**Kick-off: hot-swap drive tray, 3.5-inch**

Our rack-server customers replace failed drives from the front aisle with the machine running. We need a tray that carries one 3.5-inch SAS or SATA drive in a front bay, plugs it into the backplane, locks it and lets it out again without tools. Volume is 200,000 a year. It is a middle-priced item: cost counts, but a tray that jams costs us more.

**Drive.** SFF-8301: 101.6 x 147 x 26.1 mm, up to 0.75 kg, 6-32 side holes. Its circuit board faces down and must not touch metal. Changing the drive on the bench with a screwdriver is fine.

**Bay (fixed).**
- From the drive's mid-plane, the wall on the latch side is 54.4 mm away and the other 55.2 mm.
- From the drive's base, the floor is 1.2 mm below and the roof 26.8 mm above.
- The guides take an edge 18.2 mm high, starting 0.8 mm above the drive's base.
- The latch-side wall has a front face 3 mm wide, with slots near its top and bottom starting 4 mm behind that face.
- With the connector home, the drive's rear end is about 183 mm behind the bay's front face.
- Two status LEDs on the backplane, 6.5 mm apart in height, sit just outside the drive on the side away from the latch. They must show at the front. The bay offers the tray no power.

**Targets**
- Mating takes up to 25 N; the hand should need no more than 20 N to seat or free the drive.
- Release with one finger, 10 N at most.
- Stay locked under a 100 N shock along the bay.
- 500 swaps.
- Empty mass 180 g at most; no more than 10 mm in front of the bay when shut.
- Pass air for a 10 W drive at 15 °C rise.
- Ground to the bay before the connector mates, and close the front against radio noise; air holes no wider than 6 mm.
- Plastics to UL 94 V-0.

The maker builds server enclosures. Its tools can have two side actions at most, and its assembly benches do no welding.

## Design

## What the bay leaves us

The drive's half width is 50.8 mm, so there are 3.6 mm beside it on the latch side and 4.4 mm on the light side. Drive clearance, a structural wall, a sliding surface and, on one side, a light path must all fit in that.

The loads are:

- **Seating:** 25 N from the connector plus an estimated 12 N of friction from grounding springs, 37 N in all. That is too much for a 20 N hand, so the tray needs leverage.
- **Shock:** 100 N along the bay, taken at worst by one latch point.
- **Weight:** 0.75 kg of drive, about 7.5 N.
- **Air:** 10 W / (1.2 kg/m³ x 1005 J/kgK x 15 K) = 0.55 l/s.

## A thin steel pan between plastic rails

| Frame | Result |
|---|---|
| All plastic | Gives no shield; a metal front and a ground path would have to be added |
| Steel pan 1.0 mm thick | Pan about 122 g, tray about 192 g: over 180 g |
| Steel pan 0.6 mm thick with plastic rails | Pan about 73 g (15,500 mm² x 0.6 mm x 7.85 g/cm³); chosen |

The pan is 102.2 mm wide inside, 0.3 mm clear of the drive on each side. Its front wall is the radio shield. A 0.2 mm film insulates the circuit board from the floor.

The rails fill the remaining width less 0.3 mm at each bay wall: 2.4 mm on the latch side and 3.2 mm on the light side, 109.0 mm over both. The drive's four countersunk screws pass through rail and wall, so they carry the drive and also tie the rails on.

Nine shoulder rivets hold the rails when there is no drive. Their tails flare into countersinks in the wall and end flush, because a head inside would take up the 0.3 mm of clearance. The shoulder, not the plastic, takes the riveting force.

## Drawing the connector home

Pushing the tray straight in needs the full 37 N. A front lever with claws in the bay's slots divides it. The hand works 70 mm from the pivot and the claw tip 8.6 mm: 37 x 8.6 / 70 = 4.5 N, plus what it takes to push the catch aside. The claws draw the tray in by about 4 mm. On opening, a heel on the lever presses on the bay's front face and levers the tray out by about 5 mm. The lever stops at 60 degrees and is then the pull handle.

With 100 N on one claw, bending at its neck is about 80 MPa (278 N·mm / 3.4 mm³). Moulded PC-ABS yields at roughly 55 MPa, so the lever is die-cast zinc. The pivot carries 112 N. If one bearing land of the bezel took it all, the pressure would be about 14 MPa.

## A catch that a pull cannot open

The same shock loads the catch with 100 x 8.6 / 73.7 = 12 N. The catch is part of a rocking button. With the catch 5 mm to the wrong side of the button's pin, 12 N would turn it with 60 N·mm, against about 36 N·mm from the spring. So the catch lies straight ahead of the pin, and a pull on the lever does not release it.

The catch overlaps the lever's tongue by 1.4 mm. A 12-degree press moves it 2.5 mm, which clears the tongue by 1 mm. The finger travels 2.8 mm.

## Light without a circuit

LEDs on the tray would need power that the bay doesn't offer. Two clear pipes, 1.5 x 2 mm, run in channels of the thicker rail to windows beside the button. The lower one bends to reach its LED; the upper one is straight.

## Air in, noise out

The shield has hexagonal holes 4 mm across flats (4.6 mm across corners) with 0.7 mm webs. They open about 640 mm², so the air moves at 0.55 l/s / 640 mm² = 0.9 m/s. The lever's two windows open 1,100 mm² and are not the bottleneck.

Conductive foam round the front would be rubbed sideways at every swap. Stainless spring fingers slide instead:

| Contact | Free height beyond the tray | Pressed in by the bay |
|---|---|---|
| Top fingers | 2.9 mm over the flange | 1.6 mm |
| Lower fingers | 0.8 mm under the pan | 0.4 mm |
| Side fingers | 0.7 mm beyond each rail | 0.4 mm |
| Side contact on the light-side rail | 1.1 mm beyond the rail | 0.8 mm |

The side contact touches the guide more than 100 mm before the tray is home, the front fingers more than 9 mm before. The connector mates in the last few millimetres.

## Pieces and how they are made

| Piece | Material | Process and what it asks |
|---|---|---|
| Pan | Galvanised steel DX51D, 0.6 mm | Progressive die: webs wider than the sheet, 0.6 mm bend radius, reliefs at the flanges |
| Film | Polycarbonate V0, 0.2 mm | Steel-rule die, adhesive-backed |
| Rails | PC-ABS V0 | Injection moulding with two slides: draft both ways, hollows in the thick rail |
| Bezel, button cap | PC-ABS V0 | Moulding with a slide above and below: walls of 1.4 to 1.7 mm |
| Button | PC-ABS V0 | Moulding, parted at its web; a slide forms the face |
| Light pipes | Polycarbonate V0, clear | Moulding in a polished cavity |
| Top fingers, finger frame, side contact | Stainless spring steel, 0.05, 0.08 and 0.1 mm | Progressive die: slits of 0.4 mm, generous crown radii |
| Lever | Zinc, painted | Hot-chamber die casting with two slides |
| Pivot pin, button pin, rivets | Steel C10C, zinc plated | Cold heading; soft enough to flare |
| Lever spring, button spring | Stainless spring steel | Coiling and stress relief |

Only the four 2 x 8 mm countersunk thread-forming screws are bought. At 200,000 a year the dies and moulds should pay for themselves, and they put the snaps, bosses and hooks into the pieces.

## Putting it together without welding

1. Stick the film on the pan and slide the top fingers onto the flange until they snap.
2. Rivet on the latch-side rail.
3. Lay the pipes in the other rail, add its rivets and the side contact, lower the pan onto it and flare the tails.
4. Fit both springs, the button, its pin and the cap in the bezel. Add the lever and clinch the pivot pin.
5. Clip the finger frame on the bezel's rear.
6. Guide the front over the pipes and drive the four screws from inside. They clamp rail tabs, shield, finger frame and bezel together. The shield's flange now keeps the button pin in.

## Check against the brief

| Target | Verdict |
|---|---|
| Drive fit, board insulated | Met: 102.2 mm inside; film on the floor |
| Bay fit | Met: 109.0 mm over the rails in 109.6 mm; the drive's top is 0.7 mm under the roof, the pan 0.4 mm over the floor; with the claws home, the drive's rear end is 16.9 + 137.2 + 28.5 = 182.6 mm behind the bay's face |
| 20 N at the hand | To be tested; estimate 7 to 11 N to close, 8 N to open |
| Release at 10 N | To be tested; estimate 3 to 4.5 N |
| 100 N shock | To be tested; claw at about 80 MPa, catch at 12 N |
| 500 swaps | To be tested for wear and jamming, once the side fingers' stress is lowered |
| 180 g | Met: 143 g |
| 10 mm in front of the bay | Met: 6.6 mm |
| Air for 10 W | To be tested in the server |
| Ground before mating | Met |
| Air holes up to 6 mm | Met: 4.6 mm |
| Front closed against noise | Missed at the corners; emission test decides once they are closed |
| Status lights at the front | Met for the path; brightness to be tested |
| V-0 plastics | Open until the grades are chosen: each needs a V-0 rating at its own thickness, 0.2 mm for the film |
| Two side actions, no welding | Met |
| Cost | Not costed; pieces and tools must be priced before release |

Weak spots, of which I accept only the last two:

- The fingers stop short of the corners. The worst gap, at the top on the latch side, runs about 21 mm round the corner. Before release the corners must get fingers too, clear of the lever's claws; they will add to the 12 N of friction. The model still lacks these corner fingers.
- The side fingers work at an estimated 540 MPa, but at about 930 MPa if the tray is pushed over until its rail touches the wall. Even full-hard 301 yields at about 965 MPa, too close for an estimate. This stays open: the fingers need a longer reach or thinner strip than the 0.08 mm drawn.
- The cap's hooks have 0.2 mm of play, which only the button spring takes up.
- The pan is limp until the rails are on, so it needs careful handling.

design.py (build123d, millimetres) builds the pieces and their assembly, and ends with product, the parts list, where each made piece names the folder of its shop programs. Its other words: bodies: what moves as one, the first standing still; joins: how the copies of a body hold; joints: a tree, each at 0 in the pose drawn; after: joints that move first; holds_by: the pair that keeps a setting, or hand, or load; flexible: thin and springy; stops: copies that meet at the end of a range; springs: their two ends; order: each copy with the way it comes from, and how far; show: about six seconds of the product at work; stands: false if it is held, hung or bolted down; mounted: what a wall, door or bench holds; set: formed after fitting; part_of: the larger machine; carries: the load of its use; yearly: how many are made in a year; spec: the ratings, loads, sizes and flows of such a product; tools: tool points with their payload. Part 1 of 2:

FILE: design.py
"""Hot-swap tray for a 3.5-inch drive. y = 0 is the inside of the shield, the bezel lies toward +y, the near rail toward +x."""
from math import degrees, radians, tan

from build123d import *


# Drive seat, SFF-8301
DRIVE_W, DRIVE_PLAY, SIDE_PITCH, SIDE_HEIGHT = 101.6, 0.3, 101.6, 6.35
SIDE_HOLE, SIDE_SINK = 4, 7.2  # 6-32 UNC x 1/4 flat heads, ASME B18.6.3: 82 degrees, 7.09 across at most

# Pan; corners are (u, v) or (u, v, radius)
T, BEND_R, FILM_T = 0.6, 0.6, 0.2
CURVE = BEND_R + T
INSIDE = DRIVE_W / 2 + DRIVE_PLAY
OUTSIDE, FLAT = INSIDE + T, INSIDE - BEND_R
REAR, WALL_FRONT, WALL_TOP, NECK = -159.5, -5.5, 11.3, 49.5
SHIELD_X, SHIELD_TOP = 53, 26.3
DRIVE_Z = T + FILM_T + SIDE_HEIGHT
DRIVE_Y, SPARE_SHIFT = -137.2, 14.7
DRIVE_HOLES = [(DRIVE_Y + k * SIDE_PITCH, DRIVE_Z) for k in (0, 1)]
SPARE_HOLES = [(y + SPARE_SHIFT, z) for y, z in DRIVE_HOLES]  # second drive position, shut by the rails
SMALL_HOLES, SMALL_D = [(y, 4.3) for y in (-152.2, -75.5, -60)], 3
LONG_HOLE = [DRIVE_HOLES[0], (DRIVE_HOLES[0][0], 4.6)]
RIVET_Z, RIVET_D, RIVET_BORE, RIVET_SINK, RIVET_HEAD, RIVET_HEAD_H = 6, 2.5, 1.6, 3.5, 4.8, 0.5
RIVET_SHOULDER, RIVET_WEB, RIVET_NIP = 3.3, 1.7, 0.03  # the shoulder stops the head just into the rail's web
RIVET_HOLE, RIVET_RAIL_HOLE = RIVET_D + 0.2, RIVET_SHOULDER + 0.3
RIVETS = {1: [-144.6, -113.2, -77.7, -43], -1: [-158.3, -145.8, -130.1, -87.1, -29]}
FLOOR = [(-NECK, -BEND_R), (-NECK, WALL_FRONT, 0.4), (-FLAT, WALL_FRONT), (-FLAT, REAR), (5, REAR, 0.5), (5, -164.5, 2),
         (47.5, -164.5, 3), (47.5, REAR, 0.5), (FLAT, REAR), (FLAT, WALL_FRONT), (NECK, WALL_FRONT, 0.4), (NECK, -BEND_R)]
FILM = [(-50, -2.6, 1), (-50, -158.3, 1), (6.2, -158.3, 0.5), (6.2, -163.2, 1.5), (46, -163.2, 2.5), (46, -158.3, 0.5),
        (50, -158.3, 1), (50, -2.6, 1)]
PIPE_EARS = [c for y in range(-149, 0, 34) for c in ((y - 5, WALL_TOP, 0.5), (y - 5, 16, 1), (y + 5, 16, 1), (y + 5, WALL_TOP, 0.5))]
WALLS = {1: [(REAR, CURVE), (REAR, WALL_TOP, 1), *PIPE_EARS, (WALL_FRONT, WALL_TOP, 1), (WALL_FRONT, CURVE)],
         -1: [(REAR, CURVE), (REAR, 3, 0.5), (-166.5, 3, 1), (-166.5, 10, 1), (-141.5, 10, 1), (-140, WALL_TOP, 1),
              (WALL_FRONT, WALL_TOP, 1), (WALL_FRONT, CURVE)]}

# Floor openings; each row lists the cells at which its slots start and end
FLOOR_MID, ROW_PITCH, SLOT_W, SLOT_START, CELL, BRIDGE = -3.1, 6.2, 3.1, -155, 15.15, 3
HALVES, THIRD, THREE, SHORT = [(0, 3), (3, 6)], [(0, 2), (2, 6)], [(0, 1), (1, 4), (4, 6)], [(0, 1), (3, 4), (5, 6)]
ROWS = [THIRD, HALVES, THREE, HALVES, THIRD, [(0, 3), (3, 6.1)], [(0, 1), (1, 4), (4, 6.1)], [(0, 1), (3, 4), (5, 6.1)],
        SHORT, HALVES, THREE, HALVES, THIRD, HALVES, THREE]
SLOTS = [[(FLOOR_MID + (k - 7) * ROW_PITCH, SLOT_START + y) for y in (a * CELL + SLOT_W / 2, b * CELL - BRIDGE - SLOT_W / 2)]
         for k, row in enumerate(ROWS) for a, b in row]
WINDOW_W, WINDOW_L, WINDOW_R, WINDOW_Y, WINDOW_PITCH = 27.5, 17.5, 1, -14.4, (31.3, 21.4)
WINDOWS = [(FLOOR_MID + i * WINDOW_PITCH[0], WINDOW_Y - j * WINDOW_PITCH[1]) for i in (-1, 0, 1) for j in range(3) if (i, j) != (0, 2)]
FLOOR_HOLES, FLOOR_HOLE_D = [(0, -87), (0, -132.5)], 5.5

# Shield: the pan's front wall and its top flange
HEX_AF, HEX_PITCH, HEX_COLUMN, HEX_Z = 4, 4.7, 4.1, 14
VENT_HALF = 1.5 * HEX_PITCH + HEX_AF / 2
VENTS = [(i * HEX_COLUMN, HEX_Z + (j - 1.5 - i % 2 / 2) * HEX_PITCH) for i in range(-6, 7) for j in range(4 + i % 2)]
LANDS, PIT_Z, PIT_D, PIT_H = (-2 * HEX_COLUMN, 4 * HEX_COLUMN), 21, 2.2, 0.25  # two places in the field stay unpierced, with a pit in each
LAND = [(u * HEX_COLUMN / 3, HEX_Z + v * HEX_PITCH / 2) for u, v in ((-2, 1), (3, 1), (3, 4), (-1, 4), (-2, 3), (-1, 2))]
FINGER, STRIP_X = 8.3, 6.7  # pitch and middle of the top fingers
NOTCHES, NOTCH_W, NOTCH_Z, NOTCH_Y = [STRIP_X + k * FINGER for k in range(-5, 5, 2)], 8, 23.8, CURVE
SHIELD = [(NECK, CURVE), (NECK, 3.2, 0.5), (SHIELD_X, 3.2, 0.5), (SHIELD_X, 10.5, 0.3), (51.5, 10.5, 0.3), (51.5, 16.4, 0.3),
          (SHIELD_X, 16.4, 0.3), (SHIELD_X, NOTCH_Z, 0.5), (44, NOTCH_Z, 0.3), (44, SHIELD_TOP - CURVE),
          (-SHIELD_X, SHIELD_TOP - CURVE), (-SHIELD_X, 3.2, 0.5), (-NECK, 3.2, 0.5), (-NECK, CURVE)]
FLANGE_Y = 12.5
FLANGE = [(44, NOTCH_Y), (52.5, NOTCH_Y, 0.5), (52.5, FLANGE_Y, 0.5), (-42.5, FLANGE_Y, 0.5), (-42.5, 10.5, 1),
          (-47.5, 4, 1), (-SHIELD_X, 4, 0.5), (-SHIELD_X, CURVE)]

# Rails
RAIL_T, RAIL_BOTTOM, RAIL_TOP, SINK_X = {1: 3.2, -1: 2.4}, 1.6, 19.8, {1: 2.8, -1: 2.4}
RAILS = {1: [(0, RAIL_BOTTOM), (0, RAIL_TOP), (-167.5, RAIL_TOP, 3), (-167.5, 5, 2), (-163.5, RAIL_BOTTOM, 3)],
         -1: [(0, RAIL_BOTTOM), (0, RAIL_TOP), (-139.7, RAIL_TOP, 1), (-140.3, 16.4, 1), (-153, 16.4, 1), (-153, 10.2, 0.8),
              (-167, 10.2, 1), (-167, RAIL_BOTTOM, 1.5)]}
RAIL_HOLLOWS = [(-124.5, -119), (-73.5, -47.2), (-30, -5)]
CORE_WINDOWS = [(-128.5, 16.3), (-128.5, 8)]
TAB_T, TAB_END, TAB_BOTTOM, TAB_TOP, TAB_ROOT = 1.8, 27.7, 4, {1: 21, -1: 19.6}, {1: 2, -1: 1}
SCREWS = {1: [(45, 17), (36.6, 9.2)], -1: [(-45, 14.4), (-34.1, 8)]}
ALL_SCREWS = SCREWS[1] + SCREWS[-1]
PEGS, DIMPLES = {1: (40.4, 12.8), -1: (-38.8, 13.5)}, {1: (31.5, 14.5), -1: (-32.6, 13.7)}
SCREW_D, SCREW_L, SCREW_HEAD, SCREW_HOLE, SCREW_SUNK, PEG_D, PEG_HOLE = 2, 8, 3.8, 2.4, 0.3, 2.5, 2.8  # head as ISO 7046 M2

# Light pipes: height of the straight run and of the rear end
PIPE_T, PIPE_H, PIPE_PLAY, PIPE_REAR, PIPE_JOG = 1.5, 2, 0.1, -167.4, (-158.5, -148)
PIPES = {"upper": (15, 15), "lower": (11.9, 8.5)}
PIPE_RUNS, CHANNEL = [run for run, _ in PIPES.values()], PIPE_H + 2 * PIPE_PLAY
LUG_Y, LUG_L, PIPE_GATE_Y = -162.7, 5.6, -72
PIPE_ENTRY, PIPE_LEAD = 3.4, 0.3  # their room to go through the tab, and the chamfer of their front ends

# Spring strips: centre lines (along, outward, radius), from the foot to the tip
STRIP_T, SLIT = 0.08, 0.4
FOOT_Y = STRIP_T / 2
LOWER_PATH = [(FOOT_Y, -2), (FOOT_Y, 0.05, 0.5), (7, 2.5, 6), (13, 0.03)]
SIDE_PATH = [(FOOT_Y, -3), (FOOT_Y, 0.15, 0.7), (6, 3.2, 5), (10, 0)]
LOWER_FINGERS, LOWER_SLITS = 10, 2
SIDE_W, SIDE_WINDOW, SIDE_SLITS = 16.6, -2.1, (0.6, 1, 2.9)  # y of the middle tongue's end, its neighbours' ends and their roots
SIDE_CUTS = [(way * SIDE_W * a, way * (SIDE_W * b + slit), SIDE_SLITS[k]) for way in (1, -1)  # from z, to z, and how far forward
             for a, b, slit, k in ((0, 0.1, 0, 0), (0.1, 0.3, 0, 1), (0.1, 0.1, SLIT, 2), (0.3, 0.3, -SLIT, 2))]
# The top strip runs from its lips in the notches over the crown to its hook round the flange; it rocks on that hook and slides at the lips
TOP_T, TOP_R, TOP_LIP, TOP_HOOK = 0.05, 0.225, 0.6, 1.6
TOP_PATH = [(NOTCH_Y - 0.2, -TOP_LIP), (NOTCH_Y - 0.2, -0.08, TOP_R), (7.4, 3.3, 3), (FLANGE_Y + 0.29, -0.15, TOP_R),
            (FLANGE_Y + 0.25, -T - TOP_T / 2, TOP_R), (FLANGE_Y - TOP_HOOK, -T - TOP_T / 2)]
TOP_FINGERS, TOP_LIP_W, TOP_EDGE, TOP_SLITS = 11, 7.5, 1.4, (2.2, 5.6, 12)  # y of the edge between the lips, the short slits' ends, the long ones' ends
TOP_LIPS = [k * FINGER for k in range(-5, 6, 2)]
CONTACT_T, CONTACT_W, CONTACT_HOLE = 0.1, 4.4, RIVET_SHOULDER + 0.1
CONTACT_Y = RIVETS[1][1]
CONTACT_PATH = [(-3.5, CONTACT_T / 2), (11.8, CONTACT_T / 2, 0.8), (13.4, 2.9, 0.8), (22.8, 4.55, 3.5), (26.4, CONTACT_T / 2)]
CONTACT_WINDOW = (11.4, 28.4)

# Bezel and cap, about their middle height
MID, DRAFT, WALL, PLAY = 13.3, 0.6, 1.7, 0.3
BEZEL_X, BEZEL_Z, BEZEL_REAR, BEZEL_FRONT = 53.3, 12, T + STRIP_T, 15.5
BEZEL_ENDS = {1: BEZEL_X, -1: -BEZEL_X + RAIL_T[1] - RAIL_T[-1]}  # both side fingers stand 0.7 beyond their rails
PLATE_Y, ROOM_X, ROOM_Z = BEZEL_REAR + WALL, BEZEL_X - WALL, BEZEL_Z - WALL
PIPE_BULGE = (min(PIPE_RUNS) - MID - CHANNEL / 2 - WALL, max(PIPE_RUNS) - MID + CHANNEL / 2 + WALL)  # the wall behind the pipes' grooves
AIR_W, AIR_Z, SEAT_RIB_X, SEAT_RIB_T, BOSS_D, STRIP_STOPS = 55, ROOM_Z - 0.3, -40.2, 1.8, 4.4, (-34, -8, 18)
FACE_Z, FACE_Y, CROWN_Y, CROWN_Z, CROWN_R = 12.7, 23.5, 3.4, 7.3, 7
SEAM_X, CAP_X, CAP_WALL, CAP_TONGUE = 25.5, 54.8, 1.4, 4
HOOKS, HOOK_W, HOOK_Y, HOOK_TIP, BARB, BARB_ROOM = (32, 48), 2.4, 7.5, 5.2, 0.5, 0.2
HOOK_WINDOWS = [((x - HOOK_W / 2 - 0.1, x + HOOK_W / 2 + 0.1), (HOOK_TIP - PLAY, HOOK_Y + BARB_ROOM)) for x in HOOKS]

# Plate of the finger frame, between shield and bezel
FRAME_X, FRAME_Z, FRAME_HOLE = (BEZEL_ENDS[-1] + 0.8, BEZEL_X - 0.8), (0.8 - BEZEL_Z, 10), 2.8
FRAME = [(FRAME_X[0], FRAME_Z[0]), (FRAME_X[1], FRAME_Z[0]), (FRAME_X[1], FRAME_Z[1], 1), (AIR_W / 2, FRAME_Z[1], 1), (AIR_W / 2, -AIR_Z, 0.8),
         (-AIR_W / 2, -AIR_Z, 0.8), (-AIR_W / 2, FRAME_Z[1], 1), (FRAME_X[0], FRAME_Z[1], 1)]
FRAME_HOLES = [(x, z - MID) for x, z in [*ALL_SCREWS, *PEGS.values()]]

# Lever, about its pivot
PIVOT, OPEN = (-47.6, 13.5), 60
PIN_D, PIN_HEAD, PIN_HEAD_H, PIN_HEAD_R = 3, 3.8, 0.7, 0.4
PIN_BORE, PIN_TAIL, PIN_HOLLOW, PIN_LEAD = PIN_D + 0.15, 2.4, 1.7, 0.3
LEVER_BACK, LEVER_END, LEVER_WALL, OVERTRAVEL = 4.5, SEAM_X - 0.7 - PIVOT[0], 2.6, 0.5
PUSHED = -round(degrees(OVERTRAVEL / LEVER_END), 2)  # the lever rests on the catch at 0, and meets the bezel here
EAR_R, EAR_Z, HEEL_Y = 3.9, FACE_Z - LEVER_WALL, 6.8
EAR_GAP, KNUCKLE_Z = [(7.5, EAR_Z), (-5, EAR_Z + 0.22)], EAR_Z - 0.05  # the ears' inner faces, with draft
# The bay is the maker's own: its wall runs 0.3 beside the far rail and has a front face 3 wide, with slots for the claws 4 behind it;
# its roof lies 27.6 over the pan's underside. The claws' tips draw the tray in 4, the heel on the front face levers it out 5
CLAW = [(-4.8, HEEL_Y, 0.3), (-3.1, 4.4, 3), (-5.8, -1.6, 1.5), (-9.2, -0.3, 0.5), (-8.8, -2.9, 0.8), (-7.5, -EAR_R, 1),
        (EAR_R, -EAR_R, EAR_R - 0.1), (EAR_R, HEEL_Y)]
HEEL, HEEL_Z = [(-3, 5.1), (-6.3, 6.8, 0.5), (-5.8, 8, 0.5), (-1, 9)], 7
RIM_START, RIM_Z, RIM_LEAD = 5.7, ROOM_Z - 0.15, 0.35  # a rim on the lever's back enters the bezel and holds the free end level
LEVER_VENTS, LEVER_VENT_W, LEVER_VENT_H, LEVER_THROAT = (22.7, 55.2), 30.5, 18.1, 7  # 40% of the front is open
COIL_R, COIL_WIRE, COIL_PITCH, COIL_TURNS, COIL_LEG = 2.1, 0.6, 1.1, 11.5, 8.5
COIL_H, COIL_WIND = COIL_PITCH * COIL_TURNS, OPEN + 35  # degrees wound up with the lever shut

# Button: a rocker about its pin, with the catch straight ahead of the pin
BUTTON, PRESS, BUTTON_Z, BUTTON_HEEL, BUTTON_END, DISH_X = (25.7, 8), 12, 6, (18.3, 5), 18.5, 12
CATCH_X, CATCH_Y, CATCH_GRIP = -0.3, 11.8, 1.4
AXLE_D, AXLE_BORE, AXLE_HEAD, AXLE_HEAD_H, AXLE_SEAT, AXLE_SUNK, HUB_R = 2.5, 2.7, 3.7, 0.6, 4, 0.5, 2.8
SPRING_X, SPRING_OD, SPRING_WIRE, SPIGOT_D, SPIGOT_L = 40.4, 4, 0.4, 2.8, 2.5
SPRING_L = BUTTON[1] + BUTTON_HEEL[1] - PLATE_Y

# Headed pieces: half sections (r, z) or (r, z, radius), from the tail to the head. The blanks have plain hollow tails
RIVET_GRIP = T + RIVET_WEB - RIVET_NIP
RIVET_BODY = [(RIVET_D / 2, T), (RIVET_SHOULDER / 2, T), (RIVET_SHOULDER / 2, RIVET_GRIP), (RIVET_HEAD / 2, RIVET_GRIP),
              (RIVET_HEAD / 2, RIVET_GRIP + RIVET_HEAD_H, 0.3), (0, RIVET_GRIP + RIVET_HEAD_H)]
RIVET_HOLLOW = [(0, 1), (RIVET_BORE / 2, 1)]
RIVET_BLANK = [*RIVET_HOLLOW, (RIVET_BORE / 2, -0.25), (RIVET_D / 2, -0.25), *RIVET_BODY]
RIVET = [*RIVET_HOLLOW, (RIVET_BORE / 2, 0.5), (RIVET_BORE / 2 + 0.3, 0), (RIVET_SINK / 2, 0), (RIVET_D / 2, (RIVET_SINK - RIVET_D) / 2), *RIVET_BODY]
PIN_BODY = [(PIN_TAIL / 2, -EAR_Z - 0.12), (PIN_D / 2, -EAR_Z - 0.12), (PIN_D / 2, FACE_Z), (PIN_HEAD / 2, FACE_Z),
            (PIN_HEAD / 2, FACE_Z + PIN_HEAD_H, PIN_HEAD_R), (0, FACE_Z + PIN_HEAD_H)]
PIN_FLOOR = [(0, 0.6 - FACE_Z), (PIN_HOLLOW / 2, 0.6 - FACE_Z)]
PIVOT_BLANK = [*PIN_FLOOR, (PIN_HOLLOW / 2, -FACE_Z - 1.15), (PIN_TAIL / 2, -FACE_Z - 1.15), *PIN_BODY]
PIVOT_PIN = [*PIN_FLOOR, (PIN_HOLLOW / 2, -FACE_Z - 0.4, 0.2), (PIN_HOLLOW, -FACE_Z - 0.4, 0.2), (PIN_HOLLOW, -FACE_Z), (PIN_TAIL / 2, -FACE_Z), *PIN_BODY]
AXLE_L = 2 * BEZEL_Z - AXLE_SUNK - 0.2
BUTTON_PIN = [(0, -AXLE_L), (AXLE_D / 2 - PIN_LEAD, -AXLE_L), (AXLE_D / 2, 0.5 - AXLE_L), (AXLE_D / 2, 0), (AXLE_HEAD / 2, 0),
              (AXLE_HEAD / 2, AXLE_HEAD_H, PIN_HEAD_R), (0, AXLE_HEAD_H)]

# The lower fingers stand out under the pan, and lift it off the floor
LIFT = 0.82
FRONT_Z = MID + LIFT

LOW, HIGH, FROM_LEFT = (Align.CENTER, Align.CENTER, Align.MIN), (Align.CENTER, Align.CENTER, Align.MAX), (Align.MIN, Align.CENTER)


def rounded(corners):
    with BuildSketch() as shape:
        Polygon(*[c[:2] for c in corners], align=None)
        for u, v, radius in (c for c in corners if len(c) == 3):
            fillet(shape.vertices().sort_by_distance((u, v, 0))[0], radius)
    return shape.sketch


def band(path, thickness):
    """The section of a strip along its centre line."""
    with BuildSketch() as shape:
        with BuildLine():
            if len(path) > 2:
                FilletPolyline(*[p[:2] for p in path], radius=[p[2] for p in path[1:-1]])
            else:
                Line(*path)
        trace(line_width=thickness)
    return shape.sketch


def block(x, y, z):
    """A box between two values on each axis."""
    return Solid.make_box(*(abs(b - a) for a, b in (x, y, z)), Plane((min(x), min(y), min(z))))


def across(y, x=0, z=0):
    """The upright plane at y, with (x, z) as its coordinates, facing the rear."""
    return Plane((x, y, z), x_dir=(1, 0, 0), z_dir=(0, -1, 0))


def floor_openings():
    with BuildSketch() as openings:
        for start, end in SLOTS:
            SlotCenterPoint((start[0], (start[1] + end[1]) / 2), end, SLOT_W)
        with Locations(WINDOWS):
            RectangleRounded(WINDOW_W, WINDOW_L, WINDOW_R)
        with Locations(FLOOR_HOLES):
            Circle(FLOOR_HOLE_D / 2)
    return openings.sketch


def wall_holes(side):
    """The holes that a wall and its rail share."""
    with BuildSketch() as holes:
        with Locations(DRIVE_HOLES):
            Circle(SIDE_HOLE / 2)
        if side < 0:
            SlotCenterPoint(sum(map(Vector, LONG_HOLE), Vector()) / 2, LONG_HOLE[0], SIDE_HOLE)
            with Locations(SMALL_HOLES):
                Circle(SMALL_D / 2)
    return holes.sketch

def make_pan():
    bend = BEND_R + T / 2
    with BuildPart() as pan:
        with BuildSketch():
            add(rounded(FLOOR))
        extrude(amount=T)
        for side in (1, -1):
            x = side * (INSIDE + T / 2)
            with BuildSketch(across(WALL_FRONT)):
                add(band([(x - 2 * side, T / 2), (x, T / 2, bend), (x, 2)], T))
            extrude(amount=WALL_FRONT - REAR)
            with BuildSketch(Plane.YZ.offset(x)):
                add(rounded(WALLS[side]))
                add(wall_holes(side), mode=Mode.SUBTRACT)
                with Locations(SPARE_HOLES):
                    Circle(SIDE_HOLE / 2, mode=Mode.SUBTRACT)
            extrude(amount=T / 2, both=True)
            with Locations([Plane((side * INSIDE, y, RIVET_Z), z_dir=(-side, 0, 0)) for y in RIVETS[side]]):
                CounterSinkHole(RIVET_HOLE / 2, RIVET_SINK / 2, 1, 90)
        with BuildSketch(Plane.YZ):
            add(band([(-1, T / 2), (T / 2, T / 2, bend), (T / 2, 2)], T))
        extrude(amount=NECK, both=True)
        with BuildSketch(across(T)):
            add(rounded(SHIELD))
            for places, d in ((ALL_SCREWS, SCREW_HOLE), (PEGS.values(), PEG_HOLE)):
                with Locations(*places):
                    Circle(d / 2, mode=Mode.SUBTRACT)
        extrude(amount=T)
        with BuildSketch(Plane.YZ.offset(-SHIELD_X)):
            add(band([(T / 2, SHIELD_TOP - 1.5), (T / 2, SHIELD_TOP - T / 2, bend), (1.5, SHIELD_TOP - T / 2)], T))
        extrude(amount=SHIELD_X + FLANGE[0][0])
        with BuildSketch(Plane.XY.offset(SHIELD_TOP - T)):
            add(rounded(FLANGE))
        extrude(amount=T)
        for x in NOTCHES:
            add(block((x - NOTCH_W / 2, x + NOTCH_W / 2), (0, NOTCH_Y), (NOTCH_Z, SHIELD_TOP)), mode=Mode.SUBTRACT)
        with BuildSketch(across(T)):
            with Locations(VENTS):
                RegularPolygon(HEX_AF / 2, 6, major_radius=False)
            with Locations((0, HEX_Z)):
                Rectangle(2 * SHIELD_X, 2 * VENT_HALF, mode=Mode.INTERSECT)
            with Locations([(x, 0) for x in LANDS]):
                Polygon(*LAND, align=None, mode=Mode.SUBTRACT)
        extrude(amount=T, mode=Mode.SUBTRACT)
        for y, mode in ((T, Mode.ADD), (0, Mode.SUBTRACT)):
            with Locations([across(y, x, PIT_Z) for x in LANDS]):
                Cylinder(PIT_D / 2, PIT_H, align=HIGH, mode=mode)
        extrude(floor_openings(), amount=T, mode=Mode.SUBTRACT)
    return pan.part


def make_film():
    with BuildPart() as film:
        with BuildSketch():
            add(rounded(FILM))
            add(floor_openings(), mode=Mode.SUBTRACT)
        extrude(amount=FILM_T)
    return film.part


def pipe_path(which, rear, front):
    run, end = PIPES[which]
    jog = [(PIPE_JOG[0], end, 15), (PIPE_JOG[1], run, 15)] if run != end else []
    return [(rear, end), *jog, (front, run)]


def make_rail(side):
    """Side 1 is the near rail, -1 the far one; x = 0 is the face on the pan's wall."""
    t, tab_l = RAIL_T[side], OUTSIDE - TAB_END
    outer = lambda y, z, x=t: Plane((side * x, y, z), z_dir=(side, 0, 0))
    with BuildPart() as rail:
        for way in (1, -1):  # drafted both ways from half the thickness
            middle = Plane.YZ.offset(side * t / 2)
            with BuildPart() as half:
                with BuildSketch(middle):
                    add(rounded(RAILS[side]))
                extrude(amount=way * t / 2)
                draft(half.faces() - half.faces().filter_by(Axis.X), middle if way > 0 else -middle, 1)
        chamfer(rail.faces().sort_by(Axis.X, reverse=side > 0)[0].edges(), 0.4)
        tip = RAILS[side][-2][0]
        with BuildSketch():  # lead-in
            Polygon((side * (t - 0.8), tip), (side * t, tip + 1.8), (side * t, tip), align=None)
        extrude(amount=RAIL_TOP, mode=Mode.SUBTRACT)
        with BuildSketch(across(0)):
            add(rounded([(side * t / 2, TAB_BOTTOM), (side * t / 2, TAB_TOP[side]), (-side * tab_l, TAB_TOP[side], 1.5), (-side * tab_l, TAB_BOTTOM, 1.5)]))
        extrude(amount=TAB_T)
        fillet(rail.edges().filter_by(Axis.Z).sort_by_distance((0, -TAB_T, MID))[0], TAB_ROOT[side])
        with Locations(across(-TAB_T, -side * OUTSIDE)):
            with Locations([(x, z, -SCREW_SUNK) for x, z in SCREWS[side]]):
                CounterSinkHole(SCREW_HOLE / 2, SCREW_HEAD / 2 + 0.1, TAB_T, 90)
            with Locations(PEGS[side]):
                Hole(PEG_HOLE / 2, TAB_T)
            with Locations(DIMPLES[side]):
                Hole(1.8, 0.4)
                Cylinder(0.7, 0.4, align=HIGH)
        with BuildSketch(Plane.YZ):
            add(wall_holes(side))
        extrude(amount=side * t, mode=Mode.SUBTRACT)
        with Locations([outer(y, RIVET_Z) for y in RIVETS[side]]):
            CounterBoreHole(RIVET_RAIL_HOLE / 2, RIVET_HEAD / 2 + 0.2, t - RIVET_WEB, t)
        with Locations([outer(y, z, SINK_X[side]) for y, z in DRIVE_HOLES]):
            CounterSinkHole(SIDE_HOLE / 2, SIDE_SINK / 2, t, 82)
        if side > 0:
            with BuildSketch(Plane.YZ.offset(SINK_X[side])):  # the screw heads' pockets run out at the lower edge
                with Locations(DRIVE_HOLES):
                    Trapezoid(SIDE_SINK + 0.5, DRIVE_Z, 87.5, align=(Align.CENTER, Align.MAX))
            extrude(amount=t, mode=Mode.SUBTRACT)
            with BuildSketch(Plane.YZ):  # light channels and hollows
                for which, (run, _) in PIPES.items():
                    add(band(pipe_path(which, tip - 1, 1), CHANNEL))
                    with Locations((PIPE_GATE_Y, run + PIPE_H / 2)):  # room for the gate mark; the rib between the pipes stays whole
                        Rectangle(6, 0.7)
                for start, end in RAIL_HOLLOWS:
                    with Locations(((start + end) / 2, RIVET_Z + 0.2)):
                        RectangleRounded(end - start, 6, 1)
            extrude(amount=t / 2, mode=Mode.SUBTRACT)
            with BuildSketch(across(0)), Locations([(0, run) for run in PIPE_RUNS]):  # a window in the tab for each pipe
                add(rounded([(-PIPE_ENTRY, -CHANNEL / 2, 0.8), (t / 2, -CHANNEL / 2), (t / 2, CHANNEL / 2), (-PIPE_ENTRY, CHANNEL / 2, 0.8)]))
            extrude(amount=TAB_T + TAB_ROOT[side], mode=Mode.SUBTRACT)
            with BuildSketch(Plane.YZ):  # windows for the pipes' lugs, the side contact and two cores
                with Locations([(LUG_Y, end) for _, end in PIPES.values()]):
                    Rectangle(LUG_L + 2 * PIPE_PLAY, CHANNEL)
                with Locations((CONTACT_Y + CONTACT_WINDOW[0], RIVET_Z)):
                    Rectangle(CONTACT_WINDOW[1] - CONTACT_WINDOW[0], CONTACT_W + 0.4, align=(Align.MIN, Align.CENTER))
                with Locations(CORE_WINDOWS):
                    Rectangle(4, 1.4)
            extrude(amount=t, mode=Mode.SUBTRACT)
            with BuildSketch(Plane.YZ):  # seat of the contact's foot
                with Locations((CONTACT_Y + 4, RIVET_Z)):
                    Rectangle(16, CONTACT_W + 0.4)
            extrude(amount=CONTACT_T, mode=Mode.SUBTRACT)
    return rail.part


def make_pipe(which):
    with BuildPart() as pipe:
        with BuildSketch(Plane.YZ):
            add(band(pipe_path(which, PIPE_REAR, FACE_Y), PIPE_H))
        extrude(amount=PIPE_T)
        chamfer(pipe.faces().sort_by(Axis.Y)[-1].edges(), PIPE_LEAD)
        with BuildSketch(Plane.YZ.offset(PIPE_T)):
            with Locations((LUG_Y, PIPES[which][1])):
                Rectangle(LUG_L, PIPE_H)
        extrude(amount=0.9)
    return pipe.part


def comb(count):
    """Where the slits between so many fingers lie."""
    return [(k - count / 2) * FINGER for k in range(1, count)]


def make_top_fingers():
    """Slid onto the flange from the front until its lips snap into the notches; z = 0 is the flange's top."""
    half = TOP_FINGERS * FINGER / 2
    with BuildPart() as strip:
        with BuildSketch(Plane.YZ):
            add(band(TOP_PATH, TOP_T))
        extrude(amount=half, both=True)
        with BuildSketch(across(TOP_EDGE)):
            Rectangle(2 * half, 4)
            with Locations([(x, 0) for x in TOP_LIPS]):
                Rectangle(TOP_LIP_W, 4, mode=Mode.SUBTRACT)
        extrude(amount=1, mode=Mode.SUBTRACT)
        for x in comb(TOP_FINGERS):
            for y in ((0, TOP_SLITS[0]), TOP_SLITS[1:]):
                add(block((x - SLIT / 2, x + SLIT / 2), y, (0, 5)), mode=Mode.SUBTRACT)
    return strip.part


def make_finger_frame():
    """Clips over the bezel's rear by its side fingers; the four screws clamp its plate on the shield, at y = 0."""
    with BuildPart() as frame:
        with BuildSketch(across(STRIP_T)):
            add(rounded(FRAME))
            with Locations(FRAME_HOLES):
                Circle(FRAME_HOLE / 2, mode=Mode.SUBTRACT)
        extrude(amount=STRIP_T)
        with BuildSketch(Plane.YZ):
            add(band([(y, -BEZEL_Z - out, *radius) for y, out, *radius in LOWER_PATH], STRIP_T))
        extrude(amount=LOWER_FINGERS * FINGER / 2, both=True)
        for x in comb(LOWER_FINGERS):
            add(block((x - SLIT / 2, x + SLIT / 2), (LOWER_SLITS, 14), (-BEZEL_Z - 3, 0)), mode=Mode.SUBTRACT)
        for side, end in BEZEL_ENDS.items():
            with BuildSketch():
                add(band([(end + side * out, y, *radius) for y, out, *radius in SIDE_PATH], STRIP_T))
            extrude(amount=SIDE_W / 2, both=True)
            for z0, z1, y in SIDE_CUTS:
                add(block((end + side * SIDE_WINDOW, end + side * 3), (0, y), (z0, z1)), mode=Mode.SUBTRACT)
    return frame.part


def make_side_contact():
    with BuildPart() as contact:
        with BuildSketch(Plane.YZ):
            add(band(CONTACT_PATH, CONTACT_T))
        extrude(amount=CONTACT_W / 2, both=True)
        Hole(CONTACT_HOLE / 2, 1)
    return contact.part


def swung(point, angle):
    return tuple(Vector(point).rotate(Axis.Z, angle))[:2]


def make_bezel():
    knuckle, lip_x, far_room = LEVER_BACK - OVERTRAVEL, PIVOT[0] + EAR_R + PLAY, BEZEL_ENDS[-1] + WALL
    lip_y, coil_room = PIVOT[1] + knuckle, COIL_H + 1.4
    boss_y = BUTTON[1] + swung(BUTTON_HEEL, -PRESS)[1]  # the upper near boss stops the button
    with BuildPart() as bezel:
        with BuildSketch(across(BEZEL_FRONT, BEZEL_ENDS[-1])):
            Rectangle(BEZEL_X - BEZEL_ENDS[-1], 2 * BEZEL_Z, align=FROM_LEFT)
        extrude(amount=BEZEL_FRONT - BEZEL_REAR, taper=DRAFT)
        chamfer(bezel.edges().group_by(Axis.Y)[0], 0.5)
        for side, end in BEZEL_ENDS.items():  # reliefs in which the side fingers' roots flex
            add(block((end, end + side * SIDE_WINDOW), (BEZEL_REAR, BEZEL_REAR + PLAY), (-BEZEL_Z, BEZEL_Z)), mode=Mode.SUBTRACT)
        with BuildSketch(across(lip_y, lip_x)):  # lips that guide and stop the lever
            Rectangle(SEAM_X - PLAY - lip_x, 2 * FACE_Z, align=FROM_LEFT)
        extrude(amount=lip_y - BEZEL_FRONT)
        with BuildSketch(across(lip_y)):
            Rectangle(2 * BEZEL_X, 2 * ROOM_Z)
        extrude(amount=lip_y - BEZEL_FRONT, taper=DRAFT, mode=Mode.SUBTRACT)
        for x in STRIP_STOPS:  # they keep the top fingers hooked
            add(block((x - 0.7, x + 0.7), (FLANGE_Y + 0.7, BEZEL_FRONT), (BEZEL_Z - 0.5, FACE_Z)))
        with BuildSketch(), Locations(PIVOT):  # hinge knuckle
            Circle(knuckle)
        extrude(amount=KNUCKLE_Z, both=True)
        with BuildSketch(), Locations(Location(PIVOT, OPEN)), Locations((0, knuckle)):  # room for the open lever
            Rectangle(30, 10, align=(Align.CENTER, Align.MIN))
        extrude(amount=FACE_Z, both=True, mode=Mode.SUBTRACT)
        stop = [swung(point, OPEN) for point in ((-9, -EAR_R), (-2.5, -EAR_R), (1, -EAR_R - PLAY))]
        for way in (1, -1):  # rooms of the claws; the slanted wall stops the open lever
            with BuildSketch(Plane.XY.offset(way * KNUCKLE_Z)), Locations(PIVOT):
                Polygon(*stop, (EAR_R + PLAY, HEEL_Y), (-7, HEEL_Y), (-7, stop[0][1]), align=None)
            extrude(amount=way * 4, mode=Mode.SUBTRACT)
        with BuildSketch(across(BEZEL_FRONT, OUTSIDE - PIPE_PLAY, -MID)), Locations([(0, run) for run in PIPE_RUNS]):  # a groove for each light pipe
            Rectangle(4, CHANNEL, align=FROM_LEFT)
        extrude(amount=BEZEL_FRONT, taper=-DRAFT, mode=Mode.SUBTRACT)
        left, (low, high) = SEAT_RIB_X + SEAT_RIB_T / 2, PIPE_BULGE
        with BuildSketch(across(lip_y)):  # main room
            add(rounded([(left, -ROOM_Z, 0.8), (ROOM_X, -ROOM_Z, 0.8), (ROOM_X, low, 0.5), (ROOM_X - WALL, low, 0.5),
                         (ROOM_X - WALL, high, 0.5), (ROOM_X, high, 0.5), (ROOM_X, ROOM_Z, 0.8), (left, ROOM_Z, 0.8)]))
        extrude(amount=lip_y - PLATE_Y, taper=DRAFT, mode=Mode.SUBTRACT)
        with BuildSketch(across(lip_y, far_room)):  # room of the lever spring
            RectangleRounded(left - SEAT_RIB_T - far_room, coil_room, 0.8, align=FROM_LEFT)
        extrude(amount=lip_y - PLATE_Y, taper=DRAFT, mode=Mode.SUBTRACT)
        with BuildSketch(across(lip_y, SEAT_RIB_X)):  # the rib between them ends under the spring's leg
            Rectangle(5, coil_room)
        extrude(amount=knuckle + COIL_R + COIL_WIRE / 2, taper=DRAFT, mode=Mode.SUBTRACT)
        with BuildSketch(across(lip_y, far_room)):  # the end wall ends on a land
            Rectangle(5, coil_room)
        extrude(amount=knuckle + 0.5, taper=DRAFT, mode=Mode.SUBTRACT)
        for x, width, depth in ((-42, 2.8, 9.5), (-45, 4, 4)):  # cores behind the knuckles
            with BuildSketch(across(BEZEL_REAR, x)), GridLocations(1, 18.4, 1, 2):
                RectangleRounded(width, 1.8, 0.5)
            extrude(amount=-depth, taper=DRAFT, mode=Mode.SUBTRACT)
        with BuildSketch(across(PLATE_Y)):  # air passage
            RectangleRounded(AIR_W, 2 * AIR_Z, 0.8)
        extrude(amount=WALL, mode=Mode.SUBTRACT)
        with BuildSketch(across(BEZEL_REAR + PLAY)), Locations([(x, 0) for x in LANDS]):  # its ribs
            Rectangle(1.3, 2 * ROOM_Z + 1)
        extrude(amount=-8, taper=DRAFT)
        with BuildSketch(across(BEZEL_REAR, z=-MID)), Locations(ALL_SCREWS):  # screw bosses
            Circle(BOSS_D / 2)
        extrude(amount=BEZEL_REAR - boss_y, taper=DRAFT)
        with Locations(across(BEZEL_REAR, z=-MID)):
            with Locations(ALL_SCREWS):
                Cone(0.4 * SCREW_D - 0.05, 0.4 * SCREW_D + 0.03, SCREW_L - 0.7, align=HIGH, mode=Mode.SUBTRACT)
            with Locations(*PEGS.values()):
                Cone(PEG_D / 2, PEG_D / 2 - 0.1, BEZEL_REAR + TAB_T, align=LOW)
        with Locations(across(PLATE_Y, SPRING_X)):  # spigot of the button spring
            Cone(SPIGOT_D / 2 - 0.2, SPIGOT_D / 2, SPIGOT_L, align=HIGH)
        with Locations((*PIVOT, KNUCKLE_Z)):
            CounterSinkHole(PIN_BORE / 2, PIN_BORE / 2 + PIN_LEAD, counter_sink_angle=90)
        with Locations((*BUTTON, BEZEL_Z)):
            CounterBoreHole(AXLE_BORE / 2, AXLE_SEAT / 2, AXLE_SUNK)
        for way in (1, -1):
            for window in HOOK_WINDOWS:
                add(block(*window, (way * (ROOM_Z - 0.5), way * BEZEL_Z)), mode=Mode.SUBTRACT)
    return bezel.part


def face_profile(back, inset=0):
    """The crowned section (y, z) that lever and cap share, or the room that lies so far inside it."""
    top, front, fall = FACE_Z - inset, FACE_Y - inset, 0.22 if inset else 0.1
    upper = [(back, top), (front - CROWN_Y + 0.5 * inset, top - fall, 1.2), (front, CROWN_Z - 0.3 * inset, CROWN_R - inset)]
    return rounded(upper + [(y, -z, *radius) for y, z, *radius in reversed(upper)])


def crowned(back, plan, inset=0):
    """That section, cut off at its ends by an outline in plan."""
    with BuildPart() as bar:
        with BuildSketch(Plane.YZ):
            add(face_profile(back, inset))
        extrude(amount=CAP_X + 1, both=True)
        with BuildSketch():
            add(rounded(plan))
        extrude(amount=FACE_Z, both=True, mode=Mode.INTERSECT)
    return bar.part

def make_cap():
    lean, face = (FACE_Y - BEZEL_FRONT) * tan(radians(DRAFT)), FACE_Y - BUTTON[1]
    inner_x, arm_z = BEZEL_X + 0.2, ROOM_Z - 0.15
    hook = [(HOOK_TIP, arm_z - 1.1), (HOOK_TIP, arm_z - 0.2), (HOOK_Y - 0.5, ROOM_Z + BARB), (HOOK_Y, ROOM_Z + BARB), (HOOK_Y, arm_z),
            (BEZEL_FRONT, arm_z + 0.08), (BEZEL_FRONT, FACE_Z - 1), (FACE_Y - 4, FACE_Z - 1), (FACE_Y - 1.8, arm_z - 1.3)]
    with BuildPart() as cap:
        add(crowned(BEZEL_FRONT, [(SEAM_X, BEZEL_FRONT), (CAP_X, BEZEL_FRONT), (CAP_X - lean, FACE_Y), (SEAM_X + lean, FACE_Y)]))
        add(crowned(BEZEL_FRONT, [(0, BEZEL_FRONT), (inner_x, BEZEL_FRONT), (inner_x - lean, FACE_Y), (0, FACE_Y)], CAP_WALL), mode=Mode.SUBTRACT)
        with BuildSketch(across(BEZEL_FRONT, inner_x)):  # tongue over the light pipes
            Rectangle(CAP_X - inner_x, SIDE_W, align=FROM_LEFT)
        extrude(amount=CAP_TONGUE, taper=DRAFT)
        with BuildSketch(), Locations(BUTTON):  # the button's window
            Polygon((-1, face - 3), (BUTTON_END + 1.8, face - 3), (BUTTON_END + 1.8, face - CAP_WALL), (BUTTON_END + 0.85, face - 0.4),
                    (BUTTON_END + 0.85, face), (-1, face), align=None)
        extrude(amount=BUTTON_Z + 0.25, both=True, mode=Mode.SUBTRACT)
        for run in PIPE_RUNS:  # light windows with a funnel behind
            with BuildSketch(across(FACE_Y, OUTSIDE + PIPE_T / 2, run - MID)):
                Rectangle(PIPE_T + PLAY, PIPE_H + PLAY)
            extrude(amount=CAP_WALL, mode=Mode.SUBTRACT)
            with BuildSketch(across(FACE_Y - CAP_WALL / 2, OUTSIDE + PIPE_T / 2, run - MID)):
                Rectangle(PIPE_T + PLAY, PIPE_H + PLAY)
            extrude(amount=CAP_WALL / 2, taper=-18, mode=Mode.SUBTRACT)
        for way in (1, -1):  # snap hooks
            with BuildPart():
                with BuildSketch(Plane.YZ):
                    Polygon(*[(y, way * z) for y, z in hook], align=None)
                extrude(amount=CAP_X)
                with BuildSketch(across(HOOK_TIP)), Locations([(x, 0) for x in HOOKS]):
                    Rectangle(HOOK_W - 0.1, 2 * FACE_Z)
                extrude(amount=HOOK_TIP - FACE_Y, taper=-DRAFT, mode=Mode.INTERSECT)
    return cap.part


def make_button():
    face, back, stem = FACE_Y - BUTTON[1], BUTTON_HEEL[1], CATCH_X + CATCH_GRIP + PLAY
    shoulder = face - CAP_WALL  # it rests against the cap
    plan = [(-0.8, 0), (2, 0), (7, back, 1), BUTTON_HEEL, (BUTTON_END + 3, face - 3, 1), (BUTTON_END + 3, shoulder), (BUTTON_END + 1.2, shoulder),
            (BUTTON_END, face), (stem, face), (CATCH_X, CATCH_Y + 0.6), (CATCH_X, CATCH_Y), (stem, CATCH_Y), (stem, 8.5, 1), (-0.8, 4, 1)]
    hollow = [(stem + WALL, 8, 1), (0.7, 3.6, 0.4), (2.3, 2.7, 0.5), (6.2, back + WALL, 1), (17.2, back + WALL, 0.8), (19.2, 11.8, 1),
              (17.6, face - WALL, 1), (stem + WALL, face - WALL, 0.8)]
    with BuildPart() as button:
        with BuildSketch():
            add(rounded(plan))
        extrude(amount=BUTTON_Z, both=True, taper=DRAFT)
        for way in (1, -1):
            with BuildSketch(Plane.XY.offset(way * 0.8)):
                add(rounded(hollow))
            extrude(amount=way * BUTTON_Z, taper=-DRAFT, mode=Mode.SUBTRACT)
        with BuildSketch():  # hub
            Circle(HUB_R)
        extrude(amount=ROOM_Z - 0.25, both=True, taper=DRAFT)
        with Locations(Plane.XY, -Plane.XY):
            Cone(AXLE_BORE / 2, AXLE_BORE / 2 + 0.1, ROOM_Z, align=LOW, mode=Mode.SUBTRACT)
        with Locations(across(back + 0.5, SPRING_X - BUTTON[0])):
            Cone(SPIGOT_D / 2, SPIGOT_D / 2 - 0.2, SPIGOT_L, align=LOW)
        with Locations((DISH_X, face + 19.4, 0)):  # finger dish
            Sphere(20, mode=Mode.SUBTRACT)
    return button.part


def lever_windows():
    """The rear and the front half of the air windows, which widen both ways from their throat."""
    with BuildSketch(across(LEVER_THROAT)) as throat, Locations([(x, 0) for x in LEVER_VENTS]):
        RectangleRounded(LEVER_VENT_W, LEVER_VENT_H, 1)
    return [extrude(throat.sketch, way * 5, taper=-1.5, mode=Mode.PRIVATE) for way in (1, -1)]


def make_lever():
    face, (x, y) = FACE_Y - PIVOT[1], PIVOT
    tongue = (BUTTON[0] + CATCH_X + CATCH_GRIP - x, BUTTON[1] + CATCH_Y - 0.05 - y)
    bar = lambda plan, inset=0: Pos(-x, -y) * crowned(y + LEVER_BACK, [(u + x, v + y) for u, v in plan], inset)
    with BuildPart() as lever:
        add(bar([(-3.4, LEVER_BACK), (LEVER_END, LEVER_BACK), (LEVER_END - 0.15, face), (0, face), (-3.5, HEEL_Y)]))
        with BuildPart():  # ears with claw and heel
            with BuildSketch():
                add(rounded(CLAW))
            extrude(amount=FACE_Z, both=True)
            with BuildSketch(Plane.YZ):
                Polygon(*EAR_GAP, *[(v, -z) for v, z in reversed(EAR_GAP)], align=None)
            extrude(amount=10, both=True, mode=Mode.SUBTRACT)
        with BuildSketch():  # heel between the ears
            add(rounded(HEEL))
        extrude(amount=HEEL_Z, both=True)
        with BuildPart(mode=Mode.SUBTRACT) as hollow:
            add(bar([(-1.2, LEVER_BACK), (RIM_START, LEVER_BACK), (RIM_START - 0.3, face), (1.6, face)], LEVER_WALL))
            ends = hollow.faces().sort_by(Axis.X)
            fillet([e for end in (ends[0], ends[-1]) for e in end.edges() if e.center().Y > LEVER_BACK + 0.1], 0.5)
        with BuildPart() as rim:  # the spring's leg bears on it
            with BuildSketch(across(LEVER_BACK, RIM_START)):
                RectangleRounded(LEVER_END - 0.2 - RIM_START, 2 * RIM_Z, 1, align=FROM_LEFT)
            extrude(amount=LEVER_BACK - COIL_R - COIL_WIRE / 2, taper=1)
            chamfer(rim.faces().sort_by(Axis.Y)[0].edges(), RIM_LEAD)
        for window in lever_windows():
            add(window, mode=Mode.SUBTRACT)
        fillet([e for e in lever.edges(Select.LAST).filter_by(Axis.X) if e.center().Y > LEVER_THROAT + 1], 0.5)
        with BuildSketch():  # tongue under the button's catch
            Polygon((LEVER_END - 1, LEVER_BACK), (tongue[0] - 0.6, LEVER_BACK), (tongue[0], LEVER_BACK + 0.9), tongue, (LEVER_END - 1, tongue[1]), align=None)
        extrude(amount=BUTTON_Z - 1.5, both=True)
        Hole(PIN_TAIL / 2 + 0.05)
        with Locations((0, 0, FACE_Z)):
            CounterSinkHole(PIN_D / 2 + 0.05, PIN_D / 2 + PIN_LEAD, FACE_Z, 90)
    return lever.part


def headed(section):
    with BuildPart() as piece:
        with BuildSketch(Plane.XZ):
            add(rounded(section))
        revolve(axis=Axis.Z)
    return piece.part


def make_pivot_pin():
    """Shoulder rivet: its hollow tail leads it in, and clinches the lever's lower ear against the shoulder."""
    return headed(PIVOT_PIN)


def make_button_pin():
    """Its head lies in the bezel, under the shield's flange."""
    return headed(BUTTON_PIN)


def make_rivet():
    """Shoulder rivet: the head lies on the rail, the shoulder on the wall, and the tail is flared into the steel, flush at z = 0."""
    return headed(RIVET)


def make_lever_spring():
    with BuildPart() as spring:
        Cylinder(COIL_R + COIL_WIRE / 2, COIL_H + COIL_WIRE)
        Hole(COIL_R - COIL_WIRE / 2)
        with Locations(Plane.YZ), Locations((COIL_R, -COIL_H / 2), (-COIL_R, COIL_H / 2)):
            Cylinder(COIL_WIRE / 2 - 0.01, COIL_LEG, align=LOW)
    return spring.part


def make_button_spring():
    with BuildPart() as spring:
        Cylinder(SPRING_OD / 2, SPRING_L, align=LOW)
        Hole(SPRING_OD / 2 - SPRING_WIRE)
    return spring.part


def make_screw():
    """Countersunk thread-forming screw; z = 0 is the top of its head."""
    with BuildPart() as screw:
        with BuildSketch(Plane.XZ):
            Polygon((0, 0), (SCREW_HEAD / 2, 0), (SCREW_HEAD / 2, -0.1), (SCREW_D / 2, -0.1 - (SCREW_HEAD - SCREW_D) / 2), (SCREW_D / 2, 0.4 - SCREW_L),
                    (0.7, -SCREW_L), (0, -SCREW_L), align=None)
        revolve(axis=Axis.Z)
        for angle in (0, 90):
            Box(2, 0.45, 0.7, rotation=(0, 0, angle), align=HIGH, mode=Mode.SUBTRACT)
    return screw.part


if __name__ == "__main__":
    rivet, screw = make_rivet(), make_screw()
    assembly = Compound(children=[
        Location((0, 0, LIFT)) * make_pan(),  # Pan-1
        Location((0, 0, LIFT + T)) * make_film(),  # Film-1
        Location((OUTSIDE, 0, LIFT)) * make_rail(1),  # Near rail-1
        Location((-OUTSIDE, 0, LIFT)) * make_rail(-1),  # Far rail-1
        *[Location((side * INSIDE, y, LIFT + RIVET_Z), (0, side * 90, 0)) * rivet for side in (1, -1) for y in RIVETS[side]],  # Rivet
        Location((OUTSIDE, 0, LIFT)) * make_pipe("upper"),  # Upper light pipe-1
        Location((OUTSIDE, 0, LIFT)) * make_pipe("lower"),  # Lower light pipe-1
        Location((OUTSIDE, CONTACT_Y, LIFT + RIVET_Z), (0, 90, 0)) * make_side_contact(),  # Side contact-1
        Location((STRIP_X, 0, LIFT + SHIELD_TOP)) * make_top_fingers(),  # Top fingers-1
        Location((0, T, FRONT_Z)) * make_finger_frame(),  # Finger frame-1
        Location((0, 0, FRONT_Z)) * make_bezel(),  # Bezel-1
        Location((0, 0, FRONT_Z)) * make_cap(),  # Button cap-1
        Location((*BUTTON, FRONT_Z)) * make_button(),  # Button-1
        Location((*BUTTON, FRONT_Z + BEZEL_Z - AXLE_SUNK)) * make_button_pin(),  # Button pin-1
        Location((SPRING_X, PLATE_Y, FRONT_Z), (-90, 0, 0)) * make_button_spring(),  # Button spring-1
        Location((*PIVOT, FRONT_Z)) * make_lever(),  # Lever-1
        Location((*PIVOT, FRONT_Z)) * make_pivot_pin(),  # Pivot pin-1
        Location((*PIVOT, FRONT_Z)) * make_lever_spring(),  # Lever spring-1
        *[Location((x, SCREW_SUNK - TAB_T, LIFT + z), (90, 0, 0)) * screw for x, z in ALL_SCREWS],  # Bezel screw
    ])

PLASTIC, PC, SPRING_STEEL, PIN_STEEL, SHEET = "PC-ABS V0", "PC V0", "stainless spring steel 301", "cold-heading steel C10C", "galvanised steel DX51D"
rivets, screws = [f"Rivet-{k}" for k in range(1, 10)], [f"Bezel screw-{k}" for k in range(1, 5)]
product = {
    "name": "3.5-inch hot-swap drive tray",
    "yearly": 200000,
    "part_of": "rack server",
    "stands": False, "mounted": ["Near rail-1", "Far rail-1"],  # the bay's guides hold the rails; on a bench it lies on its lower fingers and the pan's rear edge
